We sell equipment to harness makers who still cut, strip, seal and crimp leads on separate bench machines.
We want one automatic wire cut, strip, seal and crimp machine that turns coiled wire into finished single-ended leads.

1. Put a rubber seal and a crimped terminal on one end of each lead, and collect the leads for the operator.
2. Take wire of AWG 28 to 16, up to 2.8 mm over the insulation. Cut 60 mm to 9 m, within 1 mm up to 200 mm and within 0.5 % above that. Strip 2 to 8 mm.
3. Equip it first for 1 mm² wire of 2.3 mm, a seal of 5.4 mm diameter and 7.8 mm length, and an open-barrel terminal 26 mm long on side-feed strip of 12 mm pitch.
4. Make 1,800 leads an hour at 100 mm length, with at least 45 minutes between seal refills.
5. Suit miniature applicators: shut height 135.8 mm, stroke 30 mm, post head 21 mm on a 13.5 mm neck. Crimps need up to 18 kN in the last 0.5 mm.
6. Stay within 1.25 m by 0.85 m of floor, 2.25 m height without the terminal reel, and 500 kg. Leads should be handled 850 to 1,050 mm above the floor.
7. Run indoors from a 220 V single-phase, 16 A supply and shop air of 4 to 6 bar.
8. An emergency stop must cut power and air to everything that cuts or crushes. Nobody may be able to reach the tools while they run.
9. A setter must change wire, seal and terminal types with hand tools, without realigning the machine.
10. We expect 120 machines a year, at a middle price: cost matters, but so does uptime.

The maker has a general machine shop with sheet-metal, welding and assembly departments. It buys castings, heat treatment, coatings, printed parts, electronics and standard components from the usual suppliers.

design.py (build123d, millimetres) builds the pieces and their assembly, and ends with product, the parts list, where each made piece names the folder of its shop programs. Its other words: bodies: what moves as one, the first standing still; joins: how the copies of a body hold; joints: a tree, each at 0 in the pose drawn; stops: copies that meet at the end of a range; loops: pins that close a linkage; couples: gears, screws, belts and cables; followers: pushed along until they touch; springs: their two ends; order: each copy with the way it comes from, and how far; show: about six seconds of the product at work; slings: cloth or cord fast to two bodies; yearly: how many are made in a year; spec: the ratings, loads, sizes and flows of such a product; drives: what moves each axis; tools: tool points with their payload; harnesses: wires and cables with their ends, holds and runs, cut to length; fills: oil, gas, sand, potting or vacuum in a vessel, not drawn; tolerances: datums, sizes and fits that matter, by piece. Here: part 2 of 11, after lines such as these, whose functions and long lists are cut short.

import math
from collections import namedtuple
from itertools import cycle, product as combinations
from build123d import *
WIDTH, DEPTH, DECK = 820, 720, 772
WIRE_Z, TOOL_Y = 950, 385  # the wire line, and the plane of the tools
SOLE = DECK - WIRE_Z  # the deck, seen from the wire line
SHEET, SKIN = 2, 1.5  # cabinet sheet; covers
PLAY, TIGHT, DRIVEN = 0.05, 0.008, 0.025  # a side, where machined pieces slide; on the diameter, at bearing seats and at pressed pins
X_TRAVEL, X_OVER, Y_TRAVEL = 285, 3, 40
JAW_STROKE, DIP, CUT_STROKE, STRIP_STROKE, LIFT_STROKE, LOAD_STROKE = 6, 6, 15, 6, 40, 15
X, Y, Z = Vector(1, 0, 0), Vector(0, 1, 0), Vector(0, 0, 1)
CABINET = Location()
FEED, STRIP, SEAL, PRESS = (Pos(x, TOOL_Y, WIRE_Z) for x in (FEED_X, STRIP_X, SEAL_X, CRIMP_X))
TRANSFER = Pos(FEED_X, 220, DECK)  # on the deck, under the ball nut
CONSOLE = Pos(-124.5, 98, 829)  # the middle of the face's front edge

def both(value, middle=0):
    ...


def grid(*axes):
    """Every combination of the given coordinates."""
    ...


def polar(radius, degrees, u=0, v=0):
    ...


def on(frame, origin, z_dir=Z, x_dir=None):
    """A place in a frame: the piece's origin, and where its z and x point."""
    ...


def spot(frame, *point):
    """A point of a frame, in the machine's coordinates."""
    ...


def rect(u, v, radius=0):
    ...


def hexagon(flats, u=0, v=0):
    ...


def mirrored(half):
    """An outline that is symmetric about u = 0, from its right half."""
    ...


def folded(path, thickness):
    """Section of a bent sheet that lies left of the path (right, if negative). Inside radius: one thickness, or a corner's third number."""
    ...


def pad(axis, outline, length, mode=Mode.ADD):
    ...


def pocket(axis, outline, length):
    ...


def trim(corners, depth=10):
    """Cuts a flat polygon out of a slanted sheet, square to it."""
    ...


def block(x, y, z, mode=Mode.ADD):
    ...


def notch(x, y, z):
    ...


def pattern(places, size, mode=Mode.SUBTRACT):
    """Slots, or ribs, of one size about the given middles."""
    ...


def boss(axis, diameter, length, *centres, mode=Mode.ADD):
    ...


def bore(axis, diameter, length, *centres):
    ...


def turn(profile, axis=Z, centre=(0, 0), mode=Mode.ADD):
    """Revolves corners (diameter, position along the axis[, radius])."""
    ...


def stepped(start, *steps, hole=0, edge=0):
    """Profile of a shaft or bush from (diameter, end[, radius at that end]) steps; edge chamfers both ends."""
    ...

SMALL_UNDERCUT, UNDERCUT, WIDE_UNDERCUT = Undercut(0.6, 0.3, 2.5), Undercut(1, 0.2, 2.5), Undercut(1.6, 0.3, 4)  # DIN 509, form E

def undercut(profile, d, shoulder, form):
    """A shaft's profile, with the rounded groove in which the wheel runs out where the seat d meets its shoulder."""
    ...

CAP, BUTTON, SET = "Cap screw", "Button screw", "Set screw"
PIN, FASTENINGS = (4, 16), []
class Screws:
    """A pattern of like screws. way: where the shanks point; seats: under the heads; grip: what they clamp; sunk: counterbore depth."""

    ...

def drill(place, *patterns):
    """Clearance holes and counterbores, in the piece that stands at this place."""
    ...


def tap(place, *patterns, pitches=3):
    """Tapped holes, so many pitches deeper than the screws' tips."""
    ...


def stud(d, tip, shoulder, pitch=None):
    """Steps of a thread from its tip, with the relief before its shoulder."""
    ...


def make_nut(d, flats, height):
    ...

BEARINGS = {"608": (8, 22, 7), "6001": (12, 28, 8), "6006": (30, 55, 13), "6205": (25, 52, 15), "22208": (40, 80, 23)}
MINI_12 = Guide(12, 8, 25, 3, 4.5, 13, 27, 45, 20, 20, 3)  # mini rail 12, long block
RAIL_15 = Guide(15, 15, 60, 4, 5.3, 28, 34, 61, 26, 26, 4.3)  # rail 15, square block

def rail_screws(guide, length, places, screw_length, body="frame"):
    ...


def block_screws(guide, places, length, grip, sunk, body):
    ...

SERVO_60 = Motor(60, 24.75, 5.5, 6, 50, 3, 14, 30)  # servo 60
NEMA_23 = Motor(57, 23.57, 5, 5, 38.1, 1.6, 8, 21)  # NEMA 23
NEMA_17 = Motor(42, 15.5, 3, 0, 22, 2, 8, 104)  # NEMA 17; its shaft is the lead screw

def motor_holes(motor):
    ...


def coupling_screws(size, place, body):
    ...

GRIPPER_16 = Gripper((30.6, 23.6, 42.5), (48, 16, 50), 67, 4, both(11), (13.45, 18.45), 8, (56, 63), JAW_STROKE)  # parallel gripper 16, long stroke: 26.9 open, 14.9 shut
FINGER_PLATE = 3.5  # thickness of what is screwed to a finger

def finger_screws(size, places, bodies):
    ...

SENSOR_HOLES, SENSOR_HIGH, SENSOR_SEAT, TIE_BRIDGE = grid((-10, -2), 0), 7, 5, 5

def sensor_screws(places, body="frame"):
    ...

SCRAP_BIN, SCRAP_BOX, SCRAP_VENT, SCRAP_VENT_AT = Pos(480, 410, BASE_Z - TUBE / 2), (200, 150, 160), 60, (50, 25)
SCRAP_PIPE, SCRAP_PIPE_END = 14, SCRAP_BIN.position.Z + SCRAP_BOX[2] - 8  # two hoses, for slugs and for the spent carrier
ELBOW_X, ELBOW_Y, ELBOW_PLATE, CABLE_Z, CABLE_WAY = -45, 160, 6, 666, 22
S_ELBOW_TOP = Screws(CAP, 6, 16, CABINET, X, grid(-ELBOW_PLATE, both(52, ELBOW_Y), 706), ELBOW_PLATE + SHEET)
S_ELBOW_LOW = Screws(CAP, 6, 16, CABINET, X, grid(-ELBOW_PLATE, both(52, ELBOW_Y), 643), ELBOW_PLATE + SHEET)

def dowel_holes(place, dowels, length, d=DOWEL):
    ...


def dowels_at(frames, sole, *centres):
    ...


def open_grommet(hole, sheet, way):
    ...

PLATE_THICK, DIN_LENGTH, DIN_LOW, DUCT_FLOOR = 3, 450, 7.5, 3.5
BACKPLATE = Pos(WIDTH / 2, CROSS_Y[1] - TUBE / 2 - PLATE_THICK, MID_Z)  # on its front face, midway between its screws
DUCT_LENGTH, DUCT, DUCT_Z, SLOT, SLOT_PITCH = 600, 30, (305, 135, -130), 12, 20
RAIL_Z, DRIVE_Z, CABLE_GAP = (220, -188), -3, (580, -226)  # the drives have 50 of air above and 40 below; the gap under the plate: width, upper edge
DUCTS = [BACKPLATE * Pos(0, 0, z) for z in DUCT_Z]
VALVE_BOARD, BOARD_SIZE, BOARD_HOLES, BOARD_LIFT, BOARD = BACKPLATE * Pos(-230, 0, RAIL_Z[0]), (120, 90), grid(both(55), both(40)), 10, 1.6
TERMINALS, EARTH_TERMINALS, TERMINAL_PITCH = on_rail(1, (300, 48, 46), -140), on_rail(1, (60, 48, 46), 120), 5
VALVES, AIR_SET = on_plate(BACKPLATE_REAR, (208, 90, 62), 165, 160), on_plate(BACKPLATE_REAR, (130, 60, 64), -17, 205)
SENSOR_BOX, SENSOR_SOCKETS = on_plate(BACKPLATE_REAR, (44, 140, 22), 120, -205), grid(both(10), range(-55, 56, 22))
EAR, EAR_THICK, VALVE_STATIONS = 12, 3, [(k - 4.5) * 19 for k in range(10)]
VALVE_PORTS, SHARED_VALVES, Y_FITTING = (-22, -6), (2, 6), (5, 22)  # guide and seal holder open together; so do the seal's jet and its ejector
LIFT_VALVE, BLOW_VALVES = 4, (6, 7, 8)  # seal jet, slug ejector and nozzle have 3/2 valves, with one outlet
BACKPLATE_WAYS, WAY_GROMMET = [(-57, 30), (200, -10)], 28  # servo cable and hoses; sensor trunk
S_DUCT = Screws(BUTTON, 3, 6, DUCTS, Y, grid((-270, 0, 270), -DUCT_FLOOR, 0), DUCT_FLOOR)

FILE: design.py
def make_way_grommet():
    with BuildPart() as part:
        open_grommet(WAY_GROMMET, PLATE_THICK, WAY_GROMMET - 5)
    return part.part


def make_edge_guard():
    """Clips on the edge over the cables; the plate's front face is y = 0."""
    with BuildPart() as part:
        pad(X, rect((-1.5, PLATE_THICK + 1.5), (-2, 8), 1.4), CABLE_GAP[0] - 20)
        notch(CABLE_GAP[0], (0.04, PLATE_THICK - 0.04), (0, 8))
    return part.part


def make_duct():
    with BuildPart() as part:
        block(DUCT_LENGTH, (-58.5, 0), DUCT)
        notch(DUCT_LENGTH, (-58.5, -DUCT_FLOOR), DUCT - 3)
        pattern(grid(range(-280, 281, SLOT_PITCH), -30, 0), (SLOT, 46, DUCT))
        pattern(grid(0, -55.5, both(DUCT / 2)), (DUCT_LENGTH, 2, 1.2))  # grooves for the lid
        drill(DUCTS[0], S_DUCT)
    return part.part


def make_duct_lid():
    with BuildPart() as part:
        block(DUCT_LENGTH, (-60, -54.5), DUCT + 2.4)
        notch(DUCT_LENGTH, (-58.5, -56.5), DUCT)
        notch(DUCT_LENGTH, (-58.5, -54.5), DUCT - 1)
    return part.part


def make_rail_device(device, poles):
    """Clips on the rail; a row of screw terminals above and below."""
    width, height, depth = device.size
    shoulder, pitch = 0.7 * depth, width / poles
    with BuildPart() as part:
        block(width, (-shoulder, -3), height)
        block(width, (-depth, -shoulder), height - 28)
        notch(width, (-DIN_LOW, -3), 33.8)
        notch(width, (-DIN_LOW, 1 - DIN_LOW), 35)
        bore(Y, min(5, 0.7 * pitch), (-shoulder, 4 - shoulder), *grid([(k + 0.5) * pitch - width / 2 for k in range(poles)], both(height / 2 - 7)))
    return part.part


def make_terminal_row():
    """The fuse's carrier stands proud; a plug-in bridge leads from it to the terminals of the control supply."""
    depth = TERMINALS.size[2]
    with BuildPart() as part:
        add(make_rail_device(TERMINALS, 60))
        left = FIELD_X["fuse"] - TERMINAL_PITCH - spot(BACKPLATE.inverse() * TERMINALS.places[0], 0, 0, 0)[0]
        block((left, left + TERMINAL_PITCH), (-depth - 18, -depth), 20)
    return part.part


def device_ears(device, width=None):
    height = device.size[1]
    pad(Y, rect(width or device.size[0], height + 2 * EAR, 2), (-EAR_THICK, 0))
    bore(Y, 4.5, (-EAR_THICK, 0), *grid(0, both((height + EAR) / 2)))


def make_drive(device, socket=0):
    """A case on two ears, with vents above and a terminal strip in front; socket is the width of the motor's, which lies across."""
    width, height, depth = device.size
    with BuildPart() as part:
        device_ears(device)
        block(width, (10 - depth, -EAR_THICK), height)
        block(min(14, width / 2), (-depth, 10 - depth), (8 - height / 2, height / 8))
        if socket:
            block(socket, (-depth, 10 - depth), both(6, -height / 4))
        pattern(grid(0, range(-20, 14 - depth, -10), height / 2), (width - 12, 4, 4))
    return part.part


def make_valve_island():
    width, height, depth = VALVES.size
    with BuildPart() as part:
        device_ears(VALVES, 20)
        block(20, (-4, -EAR_THICK), height - 30)
        block(width, (-26, -4), height - 30)
        pattern(grid(VALVE_STATIONS, -(depth + 26) / 2, 0), (18, depth - 26, height), Mode.ADD)
        bore(Y, 4, (-depth, 12 - depth), *[(x, z) for k, x in enumerate(VALVE_STATIONS) for z in (VALVE_PORTS[:1] if k in BLOW_VALVES else VALVE_PORTS)])  # push-in 4
        bore(X, 8, (-width / 2, 18 - width / 2), (-14, 0))  # push-in 8
    return part.part


def make_y_fitting():
    """Its stem is pushed into a port at z = 0."""
    spread, length = Y_FITTING
    with BuildPart() as part:
        turn(stepped(-11, (4.04, 3), hole=2.5))
        pad(Z, rect(2 * spread + 9, 9, 4.4), (3, length))
        bore(Z, 4, (length - 13, length), *grid(both(spread), 0))  # push-in 4
    return part.part


def make_speed_controller():
    """Its stem is pushed into a port at z = 0; the needle's knob and lock nut point along x."""
    length = Y_FITTING[1]
    with BuildPart() as part:
        turn(stepped(-11, (4.04, 3), (9, length), hole=2.5))
        turn(stepped(3, (6, 9), (7, 11), (3, 13), (6, 17)), X, (0, 8))
        bore(Z, 4, (length - 13, length))  # push-in 4
    return part.part


def make_air_set():
    """Dump valve, filter-regulator with gauge and bowl, pressure switch."""
    width, height, depth = AIR_SET.size
    with BuildPart() as part:
        device_ears(AIR_SET)
        block(width, (-depth, -EAR_THICK), height - 20)
        turn([(0, -115), (22, -115), (38, -95), (38, 20), (30, 20), (30, 65), (0, 65)], Z, (0, -42))
        boss(Y, 40, (-depth - 18, -depth))
        for side in (-1, 1):
            bore(X, 8, (side * (width / 2 - 18), side * width / 2), (-42, 0))  # push-in 8
    return part.part


def make_sensor_box():
    """Twelve M8 sockets in two rows; its trunk leaves at the lower end."""
    width, height, depth = SENSOR_BOX.size
    with BuildPart() as part:
        device_ears(SENSOR_BOX)
        pad(Y, rect(width, height, 4), (-depth, -EAR_THICK))
        bore(Y, 8, (-depth, 8 - depth), *SENSOR_SOCKETS)
    return part.part


def make_earth_stud():
    """Welded on at z = 0; the ring lies on its collar."""
    with BuildPart() as part:
        turn(stepped(0, (12, STUD_COLLAR), (6, STUD_LENGTH), edge=0.5))
    return part.part


def make_earth_nut():
    with BuildPart() as part:
        add(Pos(0, 0, 1) * make_nut(6, 10, 5))
        pad(Z, [polar(5.5 - k % 2, 15 * k) for k in range(24)], (0, 1))
        bore(Z, 6, (0, 1))
    return part.part


def make_valve_board():
    with BuildPart() as part:
        pad(Z, rect(*BOARD_SIZE, 3), (0, BOARD))
        bore(Z, 3.2, (0, BOARD), *BOARD_HOLES)
    return part.part


def make_scrap_bin():
    length, width, height = SCRAP_BOX
    with BuildPart() as part:
        pad(Z, rect(length, width, 12), (0, height))
        pocket(Z, rect(length - 4, width - 4, 10), (2, height))
    return part.part


def make_scrap_lid():
    """It shuts the bin round the two hoses, so that the air leaves through the filter; it slides up them for emptying."""
    (length, width, height), bend = SCRAP_BOX, 2 * SKIN
    with BuildPart() as part:
        for axis, across, along in ((Y, length, width), (X, width, length)):
            near, far = both(across / 2 + bend)
            pad(axis, folded([(near, height - 12), (near, height + SKIN), (far, height + SKIN), (far, height - 12)], -SKIN), along)
        bore(Z, SCRAP_PIPE + 0.3, (height, height + SKIN), *[spot(SCRAP_BIN.inverse() * collar, 0, 0, 0)[:2] for collar in COLLARS])
        bore(Z, SCRAP_VENT, (height, height + SKIN), SCRAP_VENT_AT)
    return part.part


def make_scrap_filter():
    """It snaps into the lid; the mat lies under its grid."""
    with BuildPart() as part:
        open_grommet(SCRAP_VENT, SKIN, SCRAP_VENT - 3)
        turn([(0, SKIN + 6), (SCRAP_VENT - 3, SKIN + 6), (SCRAP_VENT - 3, SKIN + 2), (SCRAP_VENT + 6, SKIN + 2), (SCRAP_VENT + 4, SKIN + 8), (0, SKIN + 8)])
        pattern(grid(range(-18, 19, 6), 0, SKIN + 7), (3, 36, 2))
    return part.part


# ---------------------------------------------------------------- stainless cover and lead tray
COVER_Y, COVER_RIGHT, TRAY_LEFT = (2, 290), 662, 8
EAVE, RIDGE = (COVER_Y[0] + SKIN, 896), (175, 938.5)  # inside faces of the slope, (y, z)
TRAY_FLOOR, TRAY_RIGHT, HIP_LOW, HIP_RIGHT, TRAY_TURN = 790, 170, 844.7, 276, 12
TRAY_LINE = [(TRAY_LEFT + 2 * SKIN, TRAY_FLOOR + 22), (TRAY_LEFT + 2 * SKIN, TRAY_FLOOR, TRAY_TURN), (TRAY_RIGHT, TRAY_FLOOR), (TRAY_RIGHT, HIP_LOW), (HIP_RIGHT - 1, RIDGE[1] + 1.1)]
HIP_SLOPE = (TRAY_LINE[4][1] - HIP_LOW) / (TRAY_LINE[4][0] - TRAY_RIGHT)
HIP_FRONT = HIP_RIGHT - (RIDGE[1] - EAVE[1]) / HIP_SLOPE
HOOD_TOP, HOOD_FLANGE, MOTOR_COVER_Y, MOTOR_COVER_TOP = 987, 82, (165, 275), 845
COVER_BAR, COVER_POSTS = 12, both(124, 457)
S_COVER = Screws(BUTTON, 4, 8, CABINET, Y, grid((30, 330, 630), COVER_Y[0], 781) + grid(COVER_POSTS, COVER_Y[0], 864), SKIN)
S_COVER_BAR = Screws(CAP, 5, 20, CABINET, -Z, grid((70, 280, 530), EAVE[0] + COVER_BAR / 2, DECK + 10), 10 + SHEET, 6)
S_MOTOR_COVER = Screws(BUTTON, 4, 8, CABINET, -Z, grid(800, (MOTOR_COVER_Y[0] - 8, MOTOR_COVER_Y[1] + 8), DECK + SKIN), SKIN + SHEET)


def on_hip(x, y):
    return x, y, RIDGE[1] - (HIP_RIGHT - x) * HIP_SLOPE


def make_cover():
    shoulder = EAVE[1] - 3.5
    with BuildPart() as part:
        pad(X, folded([(EAVE[0], DECK), EAVE, RIDGE, (COVER_Y[1], RIDGE[1])], SKIN), (HIP_FRONT, COVER_RIGHT))
        trim([(HIP_FRONT, *EAVE), (HIP_RIGHT, *RIDGE), (HIP_FRONT - 20, *RIDGE), (HIP_FRONT - 20, *EAVE)], 3)
        notch((HIP_FRONT, HIP_RIGHT), (RIDGE[0] - 1, COVER_Y[1]), (RIDGE[1] - 2, RIDGE[1] + 2))
        pad(Y, [(TRAY_LEFT, DECK), (HIP_FRONT, DECK), (HIP_FRONT, shoulder), (TRAY_RIGHT + (shoulder - HIP_LOW) / HIP_SLOPE, shoulder),
                *TRAY_LINE[3::-1], (TRAY_LEFT, TRAY_LINE[0][1])], (COVER_Y[0], EAVE[0]))
        drill(CABINET, S_COVER)
    return part.part


def make_tray():
    with BuildPart() as part:
        pad(Y, folded(TRAY_LINE, -SKIN), (EAVE[0], COVER_Y[1]))
        trim([on_hip(HIP_FRONT, EAVE[0]), on_hip(HIP_RIGHT, RIDGE[0]), on_hip(HIP_RIGHT + 9, RIDGE[0]), on_hip(HIP_RIGHT + 9, 0), on_hip(HIP_FRONT, 0)], 3)
    return part.part


def make_tray_wall():
    with BuildPart() as part:
        pad(X, [(EAVE[0], DECK), (COVER_Y[1], DECK), (COVER_Y[1], RIDGE[1] - 12), (COVER_Y[1] - 40, RIDGE[1]), (RIDGE[0], RIDGE[1], 20), (EAVE[0], EAVE[1] + 4, 5)], (TRAY_LEFT, TRAY_LEFT + SKIN))
    return part.part


def make_tray_back():
    top = RIDGE[1] + SKIN
    with BuildPart() as part:
        pad(Y, [(TRAY_LEFT, DECK), (TRAY_RIGHT + SKIN, DECK), (TRAY_RIGHT + SKIN, HIP_LOW - 1), (HIP_RIGHT, RIDGE[1]), (HIP_RIGHT, top), (TRAY_LEFT, top, 14)], (COVER_Y[1], COVER_Y[1] + SKIN))
    return part.part


def make_wire_hood():
    with BuildPart() as part:
        pad(Y, folded([(COVER_RIGHT, DECK), (COVER_RIGHT, HOOD_TOP - SKIN), (COVER_RIGHT - HOOD_FLANGE, HOOD_TOP - SKIN)], -SKIN), COVER_Y)
        notch((COVER_RIGHT, COVER_RIGHT + SKIN), (MOTOR_COVER_Y[0] + 8, MOTOR_COVER_Y[1] - 8), (DECK, MOTOR_COVER_TOP - 4))  # for the drive
    return part.part


def make_cover_bar():
    with BuildPart() as part:
        y = (EAVE[0], EAVE[0] + COVER_BAR)
        block((20, 650), y, (DECK, TRAY_FLOOR - 2))
        for x in COVER_POSTS:
            pad(Y, rect(both(10, x), (DECK, 876)), y)
        tap(CABINET, S_COVER)
        drill(CABINET, S_COVER_BAR)
    return part.part


def make_motor_cover():
    (front, back), end, foot, radius = MOTOR_COVER_Y, WIDTH - 2, 16, 5
    with BuildPart() as part:
        pad(X, folded([(front - foot, DECK + SKIN), (front, DECK + SKIN), (front, MOTOR_COVER_TOP, radius), (back, MOTOR_COVER_TOP, radius), (back, DECK + SKIN), (back + foot, DECK + SKIN)], -SKIN),
            (COVER_RIGHT + SKIN, end - 2 * SKIN))
        pad(Y, folded([(end - 10, MOTOR_COVER_TOP), (end, MOTOR_COVER_TOP), (end, DECK + 0.5)], -SKIN), (front + radius + SKIN, back - radius - SKIN))
        drill(CABINET, S_MOTOR_COVER)
    return part.part


# ---------------------------------------------------------------- console
CONSOLE_WIDTH, CONSOLE_SLOPE, FACE_LENGTH, CONSOLE_LOW, CONSOLE_LIP = 243, 38, 225, -37, 14
FACE = CONSOLE * Rot(CONSOLE_SLOPE, 0, 0) * Pos(0, 0, SKIN)  # on the face plate: x across, y up the slope
FACE_TOP = polar(FACE_LENGTH, CONSOLE_SLOPE)
CONSOLE_BACK = polar(63, CONSOLE_SLOPE - 90, *FACE_TOP)
CONSOLE_LINE = [(0, 0), (-CONSOLE_LOW * math.tan(math.radians(CONSOLE_SLOPE)), CONSOLE_LOW), (128, CONSOLE_LOW), (CONSOLE_BACK[0], 31), CONSOLE_BACK, FACE_TOP]
PANEL_SIZE, PANEL_CUTOUT, PANEL_Y, SCREEN, BEZEL = (204, 150), (192, 138), 129, (154, 87), 6
BUTTON_Y, ROCKER_X, PUSH_X, STOP_X, CLIP_X = 29, -89, both(30), 89, 58
NECK, NECK_Z = Pos(ELBOW_X, ELBOW_Y, CONSOLE.position.Z + CONSOLE_LOW), (-14, -57, -82)  # under the console; flange, collar, spigot
TOUCH_PANEL, ROCKER, STOP_BUTTON = FACE * Pos(0, PANEL_Y, 0), FACE * Pos(ROCKER_X, BUTTON_Y, 0), FACE * Pos(STOP_X, BUTTON_Y, 0)
PUSH_BUTTONS, BEHIND_FACE = [FACE * Pos(x, BUTTON_Y, 0) for x in PUSH_X], Pos(0, 0, -SKIN) * Rot(180, 0, 0)
PANEL_CLIPS = [TOUCH_PANEL * Rot(0, 0, a) * Pos(x, 0, 0) for a in (0, 180) for x in both(CLIP_X)]
S_FACE = Screws(BUTTON, 3, 6, FACE, -Z, grid((-115, 0, 115), (8, FACE_LENGTH - 8), 0), SKIN)
S_NECK = Screws(CAP, 5, 16, NECK, -Z, grid(both(34), both(22), SKIN), SKIN)
S_SWIVEL = Screws(SET, 6, 8, NECK, Y, [(0, -38, NECK_Z[1] - 14)], sunk=3)


def make_console_shell():
    with BuildPart() as part:
        pad(X, folded([polar(CONSOLE_LIP, CONSOLE_SLOPE), *CONSOLE_LINE, polar(FACE_LENGTH - CONSOLE_LIP, CONSOLE_SLOPE)], SKIN), CONSOLE_WIDTH - 2 * SKIN)
        bore(Z, 44, both(SKIN, CONSOLE_LOW), spot(CONSOLE.inverse() * NECK, 0, 0, 0)[:2])
        tap(CONSOLE, S_FACE)
        drill(CONSOLE, S_NECK)
    return part.part


def make_console_cheek():
    with BuildPart() as part:
        pad(X, [(*corner, 2 * SKIN) for corner in CONSOLE_LINE], SKIN)
    return part.part


def make_console_face():
    thick = (-SKIN, 0)
    with BuildPart() as part:
        pad(Z, rect(CONSOLE_WIDTH, (0, FACE_LENGTH), 3), thick)
        notch(PANEL_CUTOUT[0], both(PANEL_CUTOUT[1] / 2, PANEL_Y), thick)
        notch(both(11, ROCKER_X), both(14, BUTTON_Y), thick)
        bore(Z, 19.2, thick, *grid(PUSH_X, BUTTON_Y))
        bore(Z, 22.5, thick, (STOP_X, BUTTON_Y))  # 22 hole
        drill(FACE, S_FACE)
    return part.part


def make_touch_panel():
    with BuildPart() as part:
        pad(Z, rect(*PANEL_SIZE, 5), (0, BEZEL))
        chamfer(part.edges().group_by(Axis.Z)[-1], 2)
        block(PANEL_CUTOUT[0], PANEL_CUTOUT[1], (-30, 0))
        pattern(grid(both(CLIP_X), both(PANEL_CUTOUT[1] / 2), -15), (14, 4, 6))  # slots for the clips
        notch(SCREEN[0], both(SCREEN[1] / 2, 8), (BEZEL - 1.5, BEZEL))
        pattern([(0, 62, BEZEL), (0, -46, BEZEL)], (PANEL_SIZE[0] - 6, 3, 1))  # trim lines
    return part.part


def make_panel_clip():
    with BuildPart() as part:
        block(14, (PANEL_CUTOUT[1] / 2, PANEL_CUTOUT[1] / 2 + 6), (-18, -SKIN))
        block(14, (PANEL_CUTOUT[1] / 2 - 0.6, PANEL_CUTOUT[1] / 2), (-18, -12))
    return part.part


def make_screen():
    with BuildPart() as part:
        block(SCREEN[0], both(SCREEN[1] / 2, 8), (BEZEL - 1.5, BEZEL - 0.5))
    return part.part


def make_rocker_frame(width, length):
    """Snaps into a panel of cover sheet."""
    with BuildPart() as part:
        pad(Z, rect(width + 3, length + 3, 1), (0, 2))
        block(width, length, (-18, 0))
        pad(X, mirrored([(length / 2 + 0.5, -SKIN), (length / 2, -SKIN - 5)]), width - 6)
        notch(width - 5, length - 6, (-2, 2))
    return part.part


def make_rocker(width, length):
    half = length / 2 - 3
    with BuildPart() as part:
        pad(X, [(-half, -2), (half, -2), (half, 6), (0, 3.5), (-half, 2.5)], width - 5)
    return part.part


def make_lamp_switch(width, length):
    with BuildPart() as part:
        add(make_rocker_frame(width, length))
        add(make_rocker(width, length))
    return part.part


def make_push_button():
    with BuildPart() as part:
        turn([(0, -32), (16, -32), (16, -14), (19, -14), (19, 0), (22, 0), (22, 0.8), (18, 2), (15, 2), (15, 1.4), (14, 1.4), (14, 2), (0, 2)])
    return part.part


def make_stop_switch():  # 22 device
    with BuildPart() as part:
        turn(stepped(-42, (21, -14), (22, 0), (29, 9), (21, 16)))
    return part.part


def make_stop_mushroom():
    with BuildPart() as part:
        turn([(0, 16), (22, 16), (22, 20), (30, 22), (30, 31, 3), (0, 33)])
    return part.part


def make_console_elbow():
    """Wall joint of a support arm; drawn about the neck."""
    wall, top, low = -ELBOW_X, NECK_Z[1], -144
    with BuildPart() as part:
        turn([(0, low), (76, low, 16), (76, top - 20), (82, top - 18), (82, top - 10), (78, top - 8), (78, top), (0, top)])
        pad(X, rect(74, (low + 1, top - 16), 14), (0, wall - ELBOW_PLATE))
        pad(X, rect(150, (-160, -68), 8), (wall - ELBOW_PLATE, wall))
        turn(stepped(low + 6, (46, NECK_Z[2]), (60, top)), mode=Mode.SUBTRACT)
        bore(X, CABLE_WAY, (0, wall), (0, CABLE_Z - NECK.position.Z))
        drill(NECK, S_ELBOW_TOP, S_ELBOW_LOW)
        tap(NECK, S_SWIVEL)
    return part.part


def make_console_neck():
    with BuildPart() as part:
        pad(Z, rect(88, 68, 12), (NECK_Z[0], 0))
        boss(Z, 60, (NECK_Z[2], NECK_Z[0]))
        bore(Z, 46, (NECK_Z[2], 0))
        tap(NECK, S_NECK, pitches=2)
    return part.part


# ---------------------------------------------------------------- transfer: x carriage, y reach and dipping gripper
BASE_THICK, SCREW_Z, X_RAIL_Y, X_RAIL, X_RAIL_AT = 10, 35, 52, 380, -142
NUT_X, NUT_FLANGE, BUFFER, SUPPORT = (-12, 22), 10, 8, 25
FIXED_X = NUT_X[1] + X_OVER + BUFFER  # faces of the two screw supports
FREE_X = NUT_X[0] - NUT_FLANGE - X_TRAVEL - BUFFER
X_MOTOR_X, X_MOTOR_PLATE, COUPLING = 116, 12, (30, 34)
SADDLE_LOW, SADDLE_TOP, Y_RAIL, Y_RAIL_AT, Y_BLOCK_AT = 56, 66, 95, 27.5, 8
ARM_LOW = SADDLE_TOP + MINI_12.top
ARM_TOP, GRIPPER_Y, Y_SCREW_Z, Y_LUG, Y_MOTOR_Y, Y_MOTOR_PLATE = ARM_LOW + 8, 98, 92, (-30, -20), -82, 8
X_RAILS = [TRANSFER * Pos(X_RAIL_AT, y, BASE_THICK) for y in both(X_RAIL_Y)]
X_BLOCKS = [TRANSFER * Pos(0, y, BASE_THICK) for y in both(X_RAIL_Y)]
X_SCREW = on(TRANSFER, (0, 0, SCREW_Z), X)  # its z runs along the screw
X_MOTOR = on(TRANSFER, (X_MOTOR_X, 0, SCREW_Z), -X)
SUPPORTS = [TRANSFER * Pos(x, 0, BASE_THICK) for x in (FIXED_X + SUPPORT / 2, FREE_X - 10)]
Y_RAIL_PLACE, Y_BLOCK = (on(TRANSFER, (0, y, SADDLE_TOP), Z, Y) for y in (Y_RAIL_AT, Y_BLOCK_AT))
Y_MOTOR, Y_NUT = (on(TRANSFER, (0, y, Y_SCREW_Z), Y) for y in (Y_MOTOR_Y, Y_LUG[0]))
Y_STOPS = [(10, Y_BLOCK_AT - MINI_12.block_length / 2 - 2), (10, Y_BLOCK_AT + MINI_12.block_length / 2 + Y_TRAVEL + 2)]
GRIPPER = TRANSFER * Pos(0, GRIPPER_Y, ARM_TOP)
JAWS = [GRIPPER * Rot(0, 0, 180), GRIPPER]
JAW_WIRE = WIRE_Z - DECK - ARM_TOP
JAW_Y, JAW_TOP, JAW_HORN, JAW_VEE, JAW_TEETH = (2, 12), 5, 3.5, 0.45, 5  # top and horns from the wire line; the V's apex from the middle, when shut
# The gripper rides on a sprung slide: it brings the lead in over the open barrels, and the press's depressor lays it down into them.
DIP_POST_Y, DIP_RAIL, DIP_SPARE, DIP_HALF, DIP_PLATE = (51, 63), 60, 1, 16, 9
DIP_FACE = DIP_POST_Y[1] + MINI_12.top
DIP_RAIL_PLACE, DIP_BLOCK = (on(TRANSFER, (0, DIP_POST_Y[1], ARM_TOP + DIP_RAIL / 2 + z), Y, Z) for z in (0, 4))
DIP_SCREW, DIP_SPRING, DIP_SCREW_AT = (5, 30, 4, 6), (7.5, 0.7, 25), (24.5, DIP_FACE + DIP_PLATE / 2)
DIP_SPRING_PLACE = TRANSFER * Pos(*DIP_SCREW_AT, ARM_TOP)
X_SENSOR, Y_SENSOR = on(TRANSFER, (-10, -77, BASE_THICK)), on(TRANSFER, (24, -35, SADDLE_TOP), Z, Y)
# Steel flags pass 1 over the home switches, which are sure to trip at 3.2; slots set the gap.
SADDLE_TAIL, ARM_RIGHT, FLAG_LOW, FLAG_SCREWS = X_RAIL_Y + 28, 31, SENSOR_HIGH + 1, grid(both(4), 9)
AXIS_FLAGS = [on(TRANSFER, (0, -SADDLE_TAIL, BASE_THICK + FLAG_LOW)), on(TRANSFER, (ARM_RIGHT, Y_LUG[0] + 8, SADDLE_TOP + FLAG_LOW), Z, Y)]
X_NUT_Z = FIXED_X + SUPPORT
X_COUPLING = X_SCREW * Pos(0, 0, X_NUT_Z + 10) * Rot(0, 0, -90)
S_X_COUPLING = coupling_screws(COUPLING, X_COUPLING, "transfer screw")
S_TRANSFER = Screws(CAP, 6, 16, TRANSFER, -Z, grid((-290, -110, 80), both(28), 4), 4, 6)
TRANSFER_DOWELS = dowels_at([TRANSFER], 0, (-270, 28), (96, -28))
S_X_RAIL = rail_screws(RAIL_15, X_RAIL, X_RAILS, 16)
S_FIXED = Screws(CAP, 5, 40, SUPPORTS[0], -Z, grid(both(6.5), both(23), 32.5), 32.5)  # BK 12
S_FREE = Screws(CAP, 5, 40, SUPPORTS[1], -Z, grid(0, both(23), 32.5), 32.5)  # BF 12
S_X_PLATE = Screws(CAP, 5, 20, TRANSFER, -X, grid(X_MOTOR_X, both(37), BASE_THICK / 2), X_MOTOR_PLATE)
S_X_MOTOR = Screws(CAP, 5, 16, X_MOTOR, Z, [(x, y, -SERVO_60.flange) for x, y in motor_holes(SERVO_60)], SERVO_60.flange)
S_SADDLE = block_screws(RAIL_15, X_BLOCKS, 16, 12, SADDLE_TOP - BASE_THICK - RAIL_15.top - 12, "carriage")
S_BALL_NUT = Screws(CAP, 5, 20, X_SCREW, Z, [(*polar(19, a), NUT_X[0] - NUT_FLANGE) for a in (-45, 0, 45, 135, 180, 225)], NUT_FLANGE, body="carriage")
S_Y_RAIL = rail_screws(MINI_12, Y_RAIL, Y_RAIL_PLACE, 10, "carriage")
S_Y_PLATE = Screws(CAP, 4, 16, TRANSFER, Z, grid(both(14), Y_MOTOR_Y + Y_MOTOR_PLATE / 2, SADDLE_LOW), SADDLE_TOP - SADDLE_LOW, body="carriage")
Y_PLATE_TOP, CHAIN_Y, CHAIN, CHAIN_PITCH, CHAIN_BEND_X = Y_SCREW_Z + 22, -155, (24, 19), 20, -185  # energy chain: width, height
CHAIN_ENDS = [on(TRANSFER, (-X_TRAVEL / 2, CHAIN_Y, 0), Z, -X), on(TRANSFER, (0, CHAIN_Y, Y_PLATE_TOP), -Z, -X)]  # x points to the bend
CHAIN_RADIUS, CHAIN_START, CHAIN_EARS = (Y_PLATE_TOP - CHAIN[1]) / 2, 14, grid(22, both(16), 3)
CHAIN_LENGTH = -2 * CHAIN_BEND_X - X_TRAVEL / 2 + math.pi * CHAIN_RADIUS
S_CHAIN_FOOT = Screws(CAP, 3, 10, CHAIN_ENDS[0], -Z, CHAIN_EARS, 3 + SHEET)
S_CHAIN_HEAD = Screws(BUTTON, 3, 6, CHAIN_ENDS[1], -Z, CHAIN_EARS, 3, body="carriage")
S_CHAIN = Screws(CAP, 3, 8, TRANSFER, -Z, grid(both(8), Y_MOTOR_Y + Y_MOTOR_PLATE / 2, Y_PLATE_TOP + SHEET), SHEET, body="carriage")
S_Y_MOTOR = Screws(CAP, 3, 10, Y_MOTOR, -Z, [(x, y, Y_MOTOR_PLATE - 2) for x, y in motor_holes(NEMA_17)], Y_MOTOR_PLATE - 2, 2, "carriage")
S_ARM = block_screws(MINI_12, Y_BLOCK, 8, 4.5, 3.5, "reach")
S_Y_NUT = Screws(CAP, 3, 10, Y_NUT, Z, grid(both(8), 0, -3.5), 3.5, body="reach")
S_DIP_POST = Screws(CAP, 4, 16, TRANSFER, Z, grid(both(9), sum(DIP_POST_Y) / 2, ARM_LOW + 4), 4, 4, "reach")
S_DIP_RAIL = rail_screws(MINI_12, DIP_RAIL, DIP_RAIL_PLACE, 10, "reach")
S_DIP_BRACKET = block_screws(MINI_12, DIP_BLOCK, 8, 4.5, DIP_PLATE - 4.5, "dip")
S_GRIPPER = Screws(CAP, 4, 16, GRIPPER, Z, grid(GRIPPER_16.mount, 0, -8), 8, body="dip")
S_JAW = finger_screws(GRIPPER_16, JAWS, ["left jaw", "right jaw"])
S_X_SENSOR, S_Y_SENSOR = sensor_screws(X_SENSOR), sensor_screws(Y_SENSOR, "carriage")
S_AXIS_FLAGS = [Screws(CAP, 3, 8, place, Y, [(x, -SKIN, z) for x, z in FLAG_SCREWS], SKIN, body=body) for place, body in zip(AXIS_FLAGS, ("carriage", "reach"))]


def make_transfer_base():
    left, wide, end = FREE_X - 30, X_RAIL_Y + 9, X_MOTOR_X - X_MOTOR_PLATE
    with BuildPart() as part:
        pad(Z, [(left, -wide - 23, 3), (62, -wide - 23, 3), (62, -44, 9), (end, -44), (end, 44), (62, 44, 9), (62, wide, 3), (left, wide, 3)], (0, BASE_THICK))
        dowel_holes(TRANSFER, TRANSFER_DOWELS, (0, BASE_THICK))
        drill(TRANSFER, S_TRANSFER)
        tap(TRANSFER, S_X_RAIL, S_FIXED, S_FREE, S_X_PLATE, S_X_SENSOR, pitches=10)
    return part.part


def make_screw_support(length, diameter, pattern_of_screws, place):
    high = SCREW_Z - BASE_THICK
    with BuildPart() as part:
        pad(X, mirrored([(30, 0), (30, 32.5), (17, 32.5), (17, 43)]), length)
        bore(X, diameter + 0.02, length, (0, high))
        drill(place, pattern_of_screws)
    return part.part


def make_ball_screw():  # screw end 12
    with BuildPart() as part:
        turn(stepped(FREE_X - 16, (10, FREE_X + 0.5), (16, FIXED_X), (12, FIXED_X + 35), (10, FIXED_X + 48), edge=0.5))
    return part.part


def make_ball_nut():  # ball nut 16
    flange = (NUT_X[0] - NUT_FLANGE, NUT_X[0])
    with BuildPart() as part:
        boss(Z, 48, flange)
        block(48, 40, flange, Mode.INTERSECT)
        boss(Z, 28, NUT_X)
        bore(Z, 16.1, (flange[0], NUT_X[1]))
        drill(X_SCREW, S_BALL_NUT)
    return part.part


def make_x_motor_plate():
    thick = (X_MOTOR_X - X_MOTOR_PLATE, X_MOTOR_X)
    with BuildPart() as part:
        pad(X, rect(88, (0, SCREW_Z + 32), 3), thick)
        bore(X, 34, thick, (0, SCREW_Z))
        bore(X, SERVO_60.spigot, (X_MOTOR_X - 3.5, X_MOTOR_X), (0, SCREW_Z))
        drill(TRANSFER, S_X_PLATE)
        tap(TRANSFER, S_X_MOTOR)
    return part.part


def make_saddle():
    half, foot, (inner, outer), tail = 34, BASE_THICK + RAIL_15.top, both(17.8, X_RAIL_Y), SADDLE_TAIL
    with BuildPart() as part:
        pad(Z, rect(2 * half, (Y_MOTOR_Y - 4, X_RAIL_Y + 26), 4), (SADDLE_LOW, SADDLE_TOP))
        block(48, (inner, outer), (foot, SADDLE_LOW))
        pad(Z, mirrored([(24, -inner), (24, -outer), (10, -outer, 5.5), (10, -tail)]), (foot, SADDLE_LOW))
        block(NUT_X, 47, (SCREW_Z - 19, SADDLE_LOW))
        bore(X, 28, NUT_X, (0, SCREW_Z))
        block(20, (-tail, 10 - tail), (BASE_THICK + FLAG_LOW + 4, foot))  # carries the flag
        bore(Z, PIN[0] - DRIVEN, (SADDLE_LOW, SADDLE_TOP), *Y_STOPS)
        drill(TRANSFER, S_SADDLE, S_Y_PLATE)
        tap(TRANSFER, S_BALL_NUT, S_Y_RAIL, S_Y_SENSOR, S_AXIS_FLAGS[0])
    return part.part


def make_axis_flag():
    with BuildPart() as part:
        pad(X, folded([(-SKIN, 15), (-SKIN, 0), (11, 0)], SKIN), 16)
        for x, z in FLAG_SCREWS:
            pocket(Y, rect(both(1.7, x), both(2.4, z), 1.7), (-SKIN, 0))
    return part.part


def make_y_motor_plate():
    thick = (Y_MOTOR_Y, Y_MOTOR_Y + Y_MOTOR_PLATE)
    with BuildPart() as part:
        pad(Y, rect(44, (SADDLE_TOP, Y_PLATE_TOP)), thick)
        bore(Y, NEMA_17.spigot, thick, (0, Y_SCREW_Z))
        drill(TRANSFER, S_Y_MOTOR)
        tap(TRANSFER, S_Y_PLATE, S_CHAIN)
    return part.part


def make_chain_bracket():
    with BuildPart() as part:
        pad(Z, rect((-30, 15), (CHAIN_Y - 22, Y_MOTOR_Y + Y_MOTOR_PLATE), 3), (Y_PLATE_TOP, Y_PLATE_TOP + SHEET))
        drill(TRANSFER, S_CHAIN)
        tap(TRANSFER, S_CHAIN_HEAD)
    return part.part

def make_energy_chain():
    (width, height), wall = CHAIN, 2.5
    low, top = -X_TRAVEL / 2 - CHAIN_START, -CHAIN_START

    def band(inset):
        outer, inner, middle = CHAIN_RADIUS + height / 2 - inset, CHAIN_RADIUS - height / 2 + inset, Y_PLATE_TOP / 2
        return [(low, middle - outer), (CHAIN_BEND_X - outer, middle - outer, outer), (CHAIN_BEND_X - outer, middle + outer, outer), (top, middle + outer),
                (top, middle + inner), (CHAIN_BEND_X - inner, middle + inner, inner), (CHAIN_BEND_X - inner, middle - inner, inner), (low, middle - inner)]
    with BuildPart() as part:
        pad(Y, band(0), both(width / 2, CHAIN_Y))
        for end, z in ((low, (0, 3)), (top, (Y_PLATE_TOP - 3, Y_PLATE_TOP))):
            block((end - 16, end), both(20, CHAIN_Y), z)
        pocket(Y, band(wall), both(width / 2 - wall, CHAIN_Y))
        gaps = [Pos(x, CHAIN_Y, Y_PLATE_TOP - height / 2) for x in range(top - 26, CHAIN_BEND_X, -CHAIN_PITCH)]
        gaps += [Pos(CHAIN_BEND_X, CHAIN_Y, Y_PLATE_TOP / 2) * Rot(0, -a, 0) * Pos(0, 0, CHAIN_RADIUS) for a in range(18, 180, 24)]
        pattern(gaps, (CHAIN_PITCH / 2, width - 2 * wall, height + 2))
        drill(TRANSFER, S_CHAIN_FOOT, S_CHAIN_HEAD)
    return part.part


def make_lead_nut():
    with BuildPart() as part:
        turn(stepped(-3.5, (22, 0), (10.2, 10), hole=8.1))
        drill(Y_NUT, S_Y_NUT)
    return part.part


def make_reach_arm():
    half, (back, lug), right, end, finger = 19, Y_LUG, ARM_RIGHT, DIP_POST_Y[1] + 3, DIP_FACE + DIP_PLATE + 2
    with BuildPart() as part:
        pad(Z, [(right, back), (-half, back), (-half, end), (DIP_HALF + 2, end, 6.5), (DIP_HALF + 2, finger), (right, finger)], (ARM_LOW, ARM_TOP))
        block(2 * half, Y_LUG, (ARM_TOP, Y_SCREW_Z + 12))
        bore(Y, 10.2, Y_LUG, (0, Y_SCREW_Z))
        bore(Z, DIP_SCREW[2], (ARM_LOW, ARM_TOP), DIP_SCREW_AT)  # M4
        drill(TRANSFER, S_ARM, S_DIP_POST)
        tap(TRANSFER, S_Y_NUT, pitches=8)
        tap(TRANSFER, S_AXIS_FLAGS[1])
    return part.part


def make_dip_post():
    with BuildPart() as part:
        block(28, DIP_POST_Y, (ARM_TOP, ARM_TOP + DIP_RAIL))
        tap(TRANSFER, S_DIP_POST, S_DIP_RAIL)
    return part.part


def make_dip_bracket():
    """The spring lifts its lug against the shoulder screw's head; its heel lands on the reach arm."""
    half, heel, (lug, lug_top), top = DIP_HALF, ARM_TOP + DIP + DIP_SPARE, (ARM_TOP + z for z in (DIP_SPRING[2], DIP_SCREW[1])), ARM_TOP + 50
    waist, tip = DIP_SCREW_AT[0] - 5, DIP_SCREW_AT[0] + 5.5
    with BuildPart() as part:
        pad(Y, [(-half, ARM_LOW), (half, ARM_LOW), (half, heel, 1.6), (waist, heel), (waist, lug, 1.6), (tip, lug), (tip, lug_top), (half, lug_top, 1.6), (half, top), (-half, top)], (DIP_FACE, DIP_FACE + DIP_PLATE))
        block(2 * half, (DIP_FACE, GRIPPER_Y + 12), (ARM_LOW, ARM_TOP))
        bore(Z, DIP_SCREW[0] + 0.5, (lug, lug_top), DIP_SCREW_AT)
        drill(TRANSFER, S_DIP_BRACKET, S_GRIPPER)
    return part.part


def jaw_foot(width, root=0):
    """What is screwed to the gripper's finger and reaches in over it."""
    inside, outside = GRIPPER_16.finger[1], GRIPPER_16.finger[1] + FINGER_PLATE
    pad(Y, [(inside, 52), (outside, 52), (outside, 73), (JAW_STROKE + 0.1, 73), (JAW_STROKE + 0.1, 68), (inside, 68, root)], width)
    bore(X, 3.4, (inside, outside), *grid(0, GRIPPER_16.holes))


JAW_STEP = rect((-12, JAW_Y[0]), (73, JAW_WIRE + 12), 1)  # the short blade leaves the tail of a 50 lead to the picker


def jaw_slots(first):
    """Where the other jaw's teeth come in."""
    pitch = (JAW_Y[1] - JAW_Y[0]) / JAW_TEETH
    return [rect((0, JAW_STROKE + 2.2), both(pitch / 2 + 0.15, JAW_Y[0] + (k + 0.5) * pitch), 0.5) for k in range(first, JAW_TEETH, 2)]


def jaw(first_slot):
    """Its teeth, a 120 degree V, pass between those of its fellow and gather the wire to the middle."""
    face, apex, top = JAW_STROKE + 0.1, JAW_STROKE + JAW_VEE, JAW_WIRE + JAW_TOP
    horn, (low, high) = apex - JAW_HORN * math.tan(math.radians(30)), both(JAW_HORN, JAW_WIRE)
    jaw_foot((-5, JAW_Y[1]), 0.8)
    pad(Y, [(face, 68), (face + 11, 68), (face + 11, 73), (face + 9, 73, 1), (face + 7, top), (horn, top), (horn, high), (apex, JAW_WIRE, 0.3), (horn, low), (horn, low - 1), (face, low - 3, 1)], (-5, JAW_Y[1]))
    pocket(X, JAW_STEP, 60)
    for slot in jaw_slots(first_slot):
        pocket(Z, slot, (0, top))


def make_right_jaw():
    with BuildPart() as part:
        jaw(0)
    return part.part


def make_left_jaw():
    with BuildPart() as part:
        jaw(1)
        mirror(about=Plane.YZ, mode=Mode.REPLACE)
    return part.part


# ---------------------------------------------------------------- wire feed and straighteners
TABLE_Z, TABLE_X, TABLE_Y = (-32, -20), (-40, 62), (55, 335)
TABLE_POSTS, POST_FLATS, POST_STUD = grid((-20, 48), (65, 318)), 19, 14
ROLLER, ROLLER_X, ROLLER_Y, ROLLER_BLOCK = 36, 18.4, (95, 155), (TABLE_Z[0] - 30, TABLE_Z[0])
PULLEY_TEETH, BELT_PITCH, PULLEY_LENGTH = 30, 3, 18  # timing pulley 3M
PULLEY = PULLEY_TEETH * BELT_PITCH / math.pi - 0.76
FEED_MOTOR_AT, SPACER = (29.6, sum(ROLLER_Y) / 2), 50
FEED_MOTOR = FEED * Pos(*FEED_MOTOR_AT, TABLE_Z[0] - SPACER)
FEED_ROLLERS = [FEED * Pos(-ROLLER_X, y, 0) for y in ROLLER_Y]
BELT_WHEELS = [(-ROLLER_X, ROLLER_Y[0]), FEED_MOTOR_AT, (-ROLLER_X, ROLLER_Y[1])]
PULLEYS = [on(FEED, (x, y, ROLLER_BLOCK[0] - 0.1 * (k == 1)), -Z) for k, (x, y) in enumerate(BELT_WHEELS)]
BELT, BELT_DIP, IDLER, IDLER_EAR, IDLER_SLOT = 1.2, 5, 26, 8, (-47, -40.8)  # the idler presses on the belt's back between the rollers, and takes it up in a slot
IDLER_X = BELT_DIP - ROLLER_X - (PULLEY / 2 + BELT + IDLER / 2) / math.cos(math.atan2(BELT_DIP, FEED_MOTOR_AT[1] - ROLLER_Y[0]))
IDLER_PLACE = on(FEED, (IDLER_X, FEED_MOTOR_AT[1], ROLLER_BLOCK[0]), -Z)
ROLLER_LIP, ROLLER_FACE, ROLLER_FLAT, ROLLER_END = 2, 14, 3.5, ROLLER_BLOCK[0] - PULLEY_LENGTH + 0.5
ROLLER_NECK, ROLLER_SEATS = 12, [(7.98, ROLLER_BLOCK[0] + ROLLER_LIP), (8 + TIGHT, ROLLER_BLOCK[1])]  # for pulley and bearings: diameter, end
FEED_BEARINGS = [roller * Pos(0, 0, z) for z in (ROLLER_BLOCK[1] - 7, ROLLER_BLOCK[0] + ROLLER_LIP) for roller in FEED_ROLLERS]
ROLLER_SLEEVE = ROLLER_BLOCK[1] - ROLLER_BLOCK[0] - ROLLER_LIP - 2 * BEARINGS["608"][2]
LEVER_ARM, LEVER_TAIL, LEVER_WIDTH, LEVER_BORE, LEVER_Z, LEVER_OPEN, SPRING_BAR_X, SPRING_SEAT = 25, 43, 12, 9, (TABLE_Z[1] + 0.2, -10), 6, (33, 60), 50
LEVER_SIDES = (-1, 1)  # the levers lie tail to tail; this is the side of each that its spring presses
PRESSURE_LEVERS = [on(FEED, (ROLLER_X, y + side * LEVER_ARM, 0), Z, X * side) for y, side in zip(ROLLER_Y, LEVER_SIDES)]  # about their pivots
PRESSURE_ROLLERS = [lever * Pos(0, -LEVER_ARM, 0) for lever in PRESSURE_LEVERS]
LEVER_STOPS = [(-LEVER_WIDTH / 2 - 2, -36), tuple((Rot(0, 0, LEVER_OPEN) * Pos(LEVER_WIDTH / 2 + 2, -33)).position)[:2]]
# One cam opens both levers for threading, and stays there 7 degrees past its dead centre, against a pin.
RELEASE, RELEASE_SWING, RELEASE_PAST, RELEASE_THROW, RELEASE_CAM, RELEASE_HANDLE, GUIDE_STEM = FEED * Pos(0, FEED_MOTOR_AT[1], 0), 80, 7, 7, 20.6, (65, 8), 10
RELEASE_STOPS = [RELEASE * Rot(0, 0, side * RELEASE_SWING / 2) * Pos(-45, -side * (RELEASE_HANDLE[1] / 2 + 2), TABLE_Z[1] - 8) for side in (-1, 1)]
LEVER_PINS = [lever * Pos(side * x, y, TABLE_Z[1] - 8) for lever, side in zip(PRESSURE_LEVERS, LEVER_SIDES) for x, y in LEVER_STOPS] + RELEASE_STOPS
PRESSURE_SPRING, SPRING_Z = (6, 1, SPRING_SEAT - ROLLER_X - LEVER_WIDTH / 2 + 3), -15  # outside, wire, fitted length
PRESSURE_SPRINGS = [on(lever, (side * (LEVER_WIDTH / 2 - 3), -LEVER_TAIL, SPRING_Z), X * side) for lever, side in zip(PRESSURE_LEVERS, LEVER_SIDES)]
WIRE_GUIDES, WIRE_BORE, GUIDE_SHANK = [FEED * Pos(0, y, TABLE_Z[1]) for y in (FEED_MOTOR_AT[1], 184, 214)], 3.2, 6
WIRE_SENSOR = on(FEED, (-9, 200, TABLE_Z[1]))
ROLLER_GUARD, PILLAR, BELT_GUARD = ((-40, 48), (60, 192), -9), 45, ((-57.5, TABLE_X[1] + SKIN), (76, 174), -89)  # outside: x, y, lower edge
GUARD_PILLARS = [FEED * Pos(x, y, TABLE_Z[1]) for x, y in ((-30, 70), (38, 182))]
FINGER_AT, FINGER_HUB, FINGER_TAIL, FINGER_LIFT, FINGER_Y = (26, -6), 14, (18, 3), 40, both(4, 200)  # the finger rides on the wire; without one it falls on the switch's face
DETECTOR_POST, FINGER_PLACE = (22, 12, 22), FEED * Pos(FINGER_AT[0], 0, FINGER_AT[1])
FINGER_PIVOT = on(FINGER_PLACE, (0, FINGER_Y[1] + 0.4, 0), -Y)
BANKS, BANK_ROLLER_X, BANK_TOP = [FEED * Pos(0, 249, 0), FEED * Pos(0, 307, 0) * Rot(0, -90, 0)], 7.5, -4
BANK_FIXED, BANK_SET = grid(-BANK_ROLLER_X, (-20, 0, 20)), grid(BANK_ROLLER_X, both(10))
BANK_ROLLERS = [bank * Pos(x, y, BANK_TOP) for bank in BANKS for x, y in BANK_FIXED + BANK_SET]
S_TABLE = Screws(CAP, 6, 16, FEED, -Z, [(x, y, TABLE_Z[1] - 6) for x, y in TABLE_POSTS], 6, 6)
S_ROLLER_BLOCK = Screws(CAP, 5, 16, FEED, -Z, grid((-29, -10), (FEED_MOTOR_AT[1] - 12, FEED_MOTOR_AT[1] + 12), TABLE_Z[1] - 6), 6, 6)
S_FEED_MOTOR = Screws(CAP, 4, 12, FEED_MOTOR, Z, [(x, y, -NEMA_23.flange) for x, y in motor_holes(NEMA_23)], NEMA_23.flange)
S_PULLEY = Screws(SET, 4, 6, PULLEYS, -X, [(9.5, 0, 3.5)], sunk=3, body=["front roller", "feed motor", "rear roller"])
S_ROLLER_END = Screws(CAP, 4, 12, FEED_ROLLERS, Z, [(0, 0, ROLLER_BLOCK[0] - PULLEY_LENGTH - 1)], 1.5, body=["front roller", "rear roller"])
S_PIVOT = Screws(CAP, 5, 20, PRESSURE_LEVERS, -Z, [(0, 0, LEVER_Z[1] + 2.2)], LEVER_Z[1] + 2.2 - TABLE_Z[1])
S_PRESSURE = Screws(CAP, 5, 25, PRESSURE_ROLLERS, -Z, [(0, 0, 8)], 8 - LEVER_Z[1], body=["front lever", "rear lever"])
S_SPRING_BAR = Screws(CAP, 4, 20, FEED, -Z, grid(both(6.5, sum(SPRING_BAR_X) / 2), FEED_MOTOR_AT[1], LEVER_Z[1]), LEVER_Z[1] - TABLE_Z[1])
S_ROLLER_GUARD = Screws(BUTTON, 3, 6, GUARD_PILLARS, -Z, [(0, 0, PILLAR + SKIN)], SKIN)
S_BELT_GUARD = Screws(BUTTON, 4, 8, FEED, -X, grid(BELT_GUARD[0][1], both(36, FEED_MOTOR_AT[1]), sum(TABLE_Z) / 2), SKIN)
S_BANK_FLAT = Screws(CAP, 4, 16, BANKS[0], Z, grid(-14.5, both(22), TABLE_Z[0] + 5), 7, 5)
S_BANK_EDGE = Screws(CAP, 4, 16, BANKS[1], X, grid(TABLE_Z[0] + 5, both(10), -12), 7, 5)
S_BANK_FIXED = Screws(CAP, 4, 16, BANKS, -Z, [(x, y, 3) for x, y in BANK_FIXED], 3 - BANK_TOP)
S_BANK_SET = Screws(CAP, 4, 12, BANKS, -Z, [(x, y, 3) for x, y in BANK_SET], 3 - BANK_TOP)
S_BANK_CLAMP = Screws(CAP, 4, 16, BANKS, -Z, [(17, 0, BANK_TOP)], 8)
S_BANK_ADJUST = Screws(CAP, 4, 16, BANKS, -X, [(22 + 16, 0, BANK_TOP - 4)], 8)
S_WIRE_SENSOR = sensor_screws(WIRE_SENSOR)
S_DETECTOR = Screws(CAP, 4, 16, FEED, Z, grid(both(7, FINGER_AT[0]), FINGER_Y[1] + 0.4 + DETECTOR_POST[1] / 2, TABLE_Z[0] + 5), 7, 5)
S_IDLER = Screws(CAP, 5, 40, IDLER_PLACE, -Z, [(0, 0, PULLEY_LENGTH + 1)], PULLEY_LENGTH + 1 + IDLER_EAR)


def make_table_post():
    with BuildPart() as part:
        pad(Z, hexagon(POST_FLATS), (0, TABLE_Z[0] - SOLE))
        turn(stepped(-POST_STUD, *stud(8, -POST_STUD, 0), (8, 1), edge=0.8))  # M8
        bore(Z, 6, (TABLE_Z[0] - SOLE - 14, TABLE_Z[0] - SOLE))  # M6
    return part.part


def make_feed_table():
    with BuildPart() as part:
        (edge, _), (front, back), _ = BELT_GUARD  # the table's wing roofs the belt's guard
        pad(Z, [*rect(TABLE_X, TABLE_Y, 6), (TABLE_X[0], back, 9), (edge, back, 3), (edge, front, 3), (TABLE_X[0], front, 9)], TABLE_Z)
        bore(Z, 16, TABLE_Z, *grid(-ROLLER_X, ROLLER_Y))
        bore(Z, 4, TABLE_Z, *[(x + FEED_MOTOR_AT[0], y + FEED_MOTOR_AT[1]) for x, y in motor_holes(NEMA_23)])  # M4
        bore(Z, PIN[0] - DRIVEN, (TABLE_Z[1] - 8, TABLE_Z[1]), *[spot(FEED.inverse() * pin, 0, 0, 0)[:2] for pin in LEVER_PINS])
        bore(Z, GUIDE_SHANK, TABLE_Z, *[spot(FEED.inverse() * guide, 0, 0, 0)[:2] for guide in WIRE_GUIDES])
        bore(Z, 3, (TABLE_Z[1] - 9, TABLE_Z[1]), *[spot(FEED.inverse() * pillar, 0, 0, 0)[:2] for pillar in GUARD_PILLARS])  # M3
        bore(Z, 7, TABLE_Z, spot(FEED.inverse() * S_BANK_CLAMP.places[0], 0, 0, 0)[:2])  # clears the tip of the straightener's clamp screw
        drill(FEED, S_TABLE, S_ROLLER_BLOCK, S_BANK_FLAT, S_BANK_EDGE, S_DETECTOR)
        tap(FEED, S_PIVOT, S_SPRING_BAR, pitches=6)
        tap(FEED, S_WIRE_SENSOR, S_BELT_GUARD)
    return part.part


def make_roller_block():
    """Both seats of a roller are one bore; a lip below and the table above shut in the bearings and their sleeves."""
    centres, outside = grid(-ROLLER_X, ROLLER_Y), BEARINGS["608"][1]
    with BuildPart() as part:
        pad(Z, rect(both(17, -ROLLER_X), (ROLLER_Y[0] - 15, ROLLER_Y[1] + 15), 6), ROLLER_BLOCK)
        side, ear, across = -ROLLER_X - 17, (ROLLER_BLOCK[0], ROLLER_BLOCK[0] + IDLER_EAR), FEED_MOTOR_AT[1]
        pad(Z, [(side, across + 18), (side, across + 9, 8.5), (IDLER_SLOT[0] - 7, across + 9, 5), (IDLER_SLOT[0] - 7, across - 9, 5), (side, across - 9, 8.5), (side, across - 18),
                (side + 1, across - 18), (side + 1, across + 18)], ear)
        pocket(Z, rect((IDLER_SLOT[0] - 2.75, IDLER_SLOT[1] + 2.75), both(2.75, across), 2.75), ear)
        bore(Z, outside - TIGHT, (ROLLER_BLOCK[0] + ROLLER_LIP, ROLLER_BLOCK[1]), *centres)
        bore(Z, outside - 4, ROLLER_BLOCK, *centres)
        tap(FEED, S_ROLLER_BLOCK)
    return part.part


def roller_profile(*seats, edge=0.5):
    return stepped(ROLLER_END, *seats, (ROLLER_NECK, -ROLLER_FACE / 2, 1), (ROLLER, ROLLER_FACE / 2), edge=edge)


def make_feed_roller():
    """The screw in its end draws pulley, collar, inner rings and sleeve against the shoulder."""
    with BuildPart() as part:
        turn(undercut(roller_profile(*ROLLER_SEATS), *ROLLER_SEATS[1], SMALL_UNDERCUT))  # the rim is knurled
        notch((ROLLER_FLAT, 5), 8, (ROLLER_END, ROLLER_BLOCK[0] - 0.5))
        tap(FEED_ROLLERS[0], S_ROLLER_END)
    return part.part


def make_sleeve(inside, outside, length):
    """Between the rings of two bearings."""
    with BuildPart() as part:
        turn(stepped(0, (outside, length), hole=inside, edge=0.3))
    return part.part


def make_roller_inner_sleeve():
    return make_sleeve(8.2, 12, ROLLER_SLEEVE)


def make_roller_outer_sleeve():
    return make_sleeve(18.5, 21.9, ROLLER_SLEEVE)


def make_pulley():
    with BuildPart() as part:
        turn(stepped(0, (12, 0.5), (22, 6.5), (PULLEY + 4, 7.5), (PULLEY, PULLEY_LENGTH - 1), (PULLEY + 4, PULLEY_LENGTH), hole=8))
        bore(Z, 1.9, (7.5, PULLEY_LENGTH - 1), *[polar(PULLEY / 2 - 0.25, 360 * k / PULLEY_TEETH) for k in range(PULLEY_TEETH)])
        bore(X, 4, (0, 12), (0, 3.5))
    return part.part
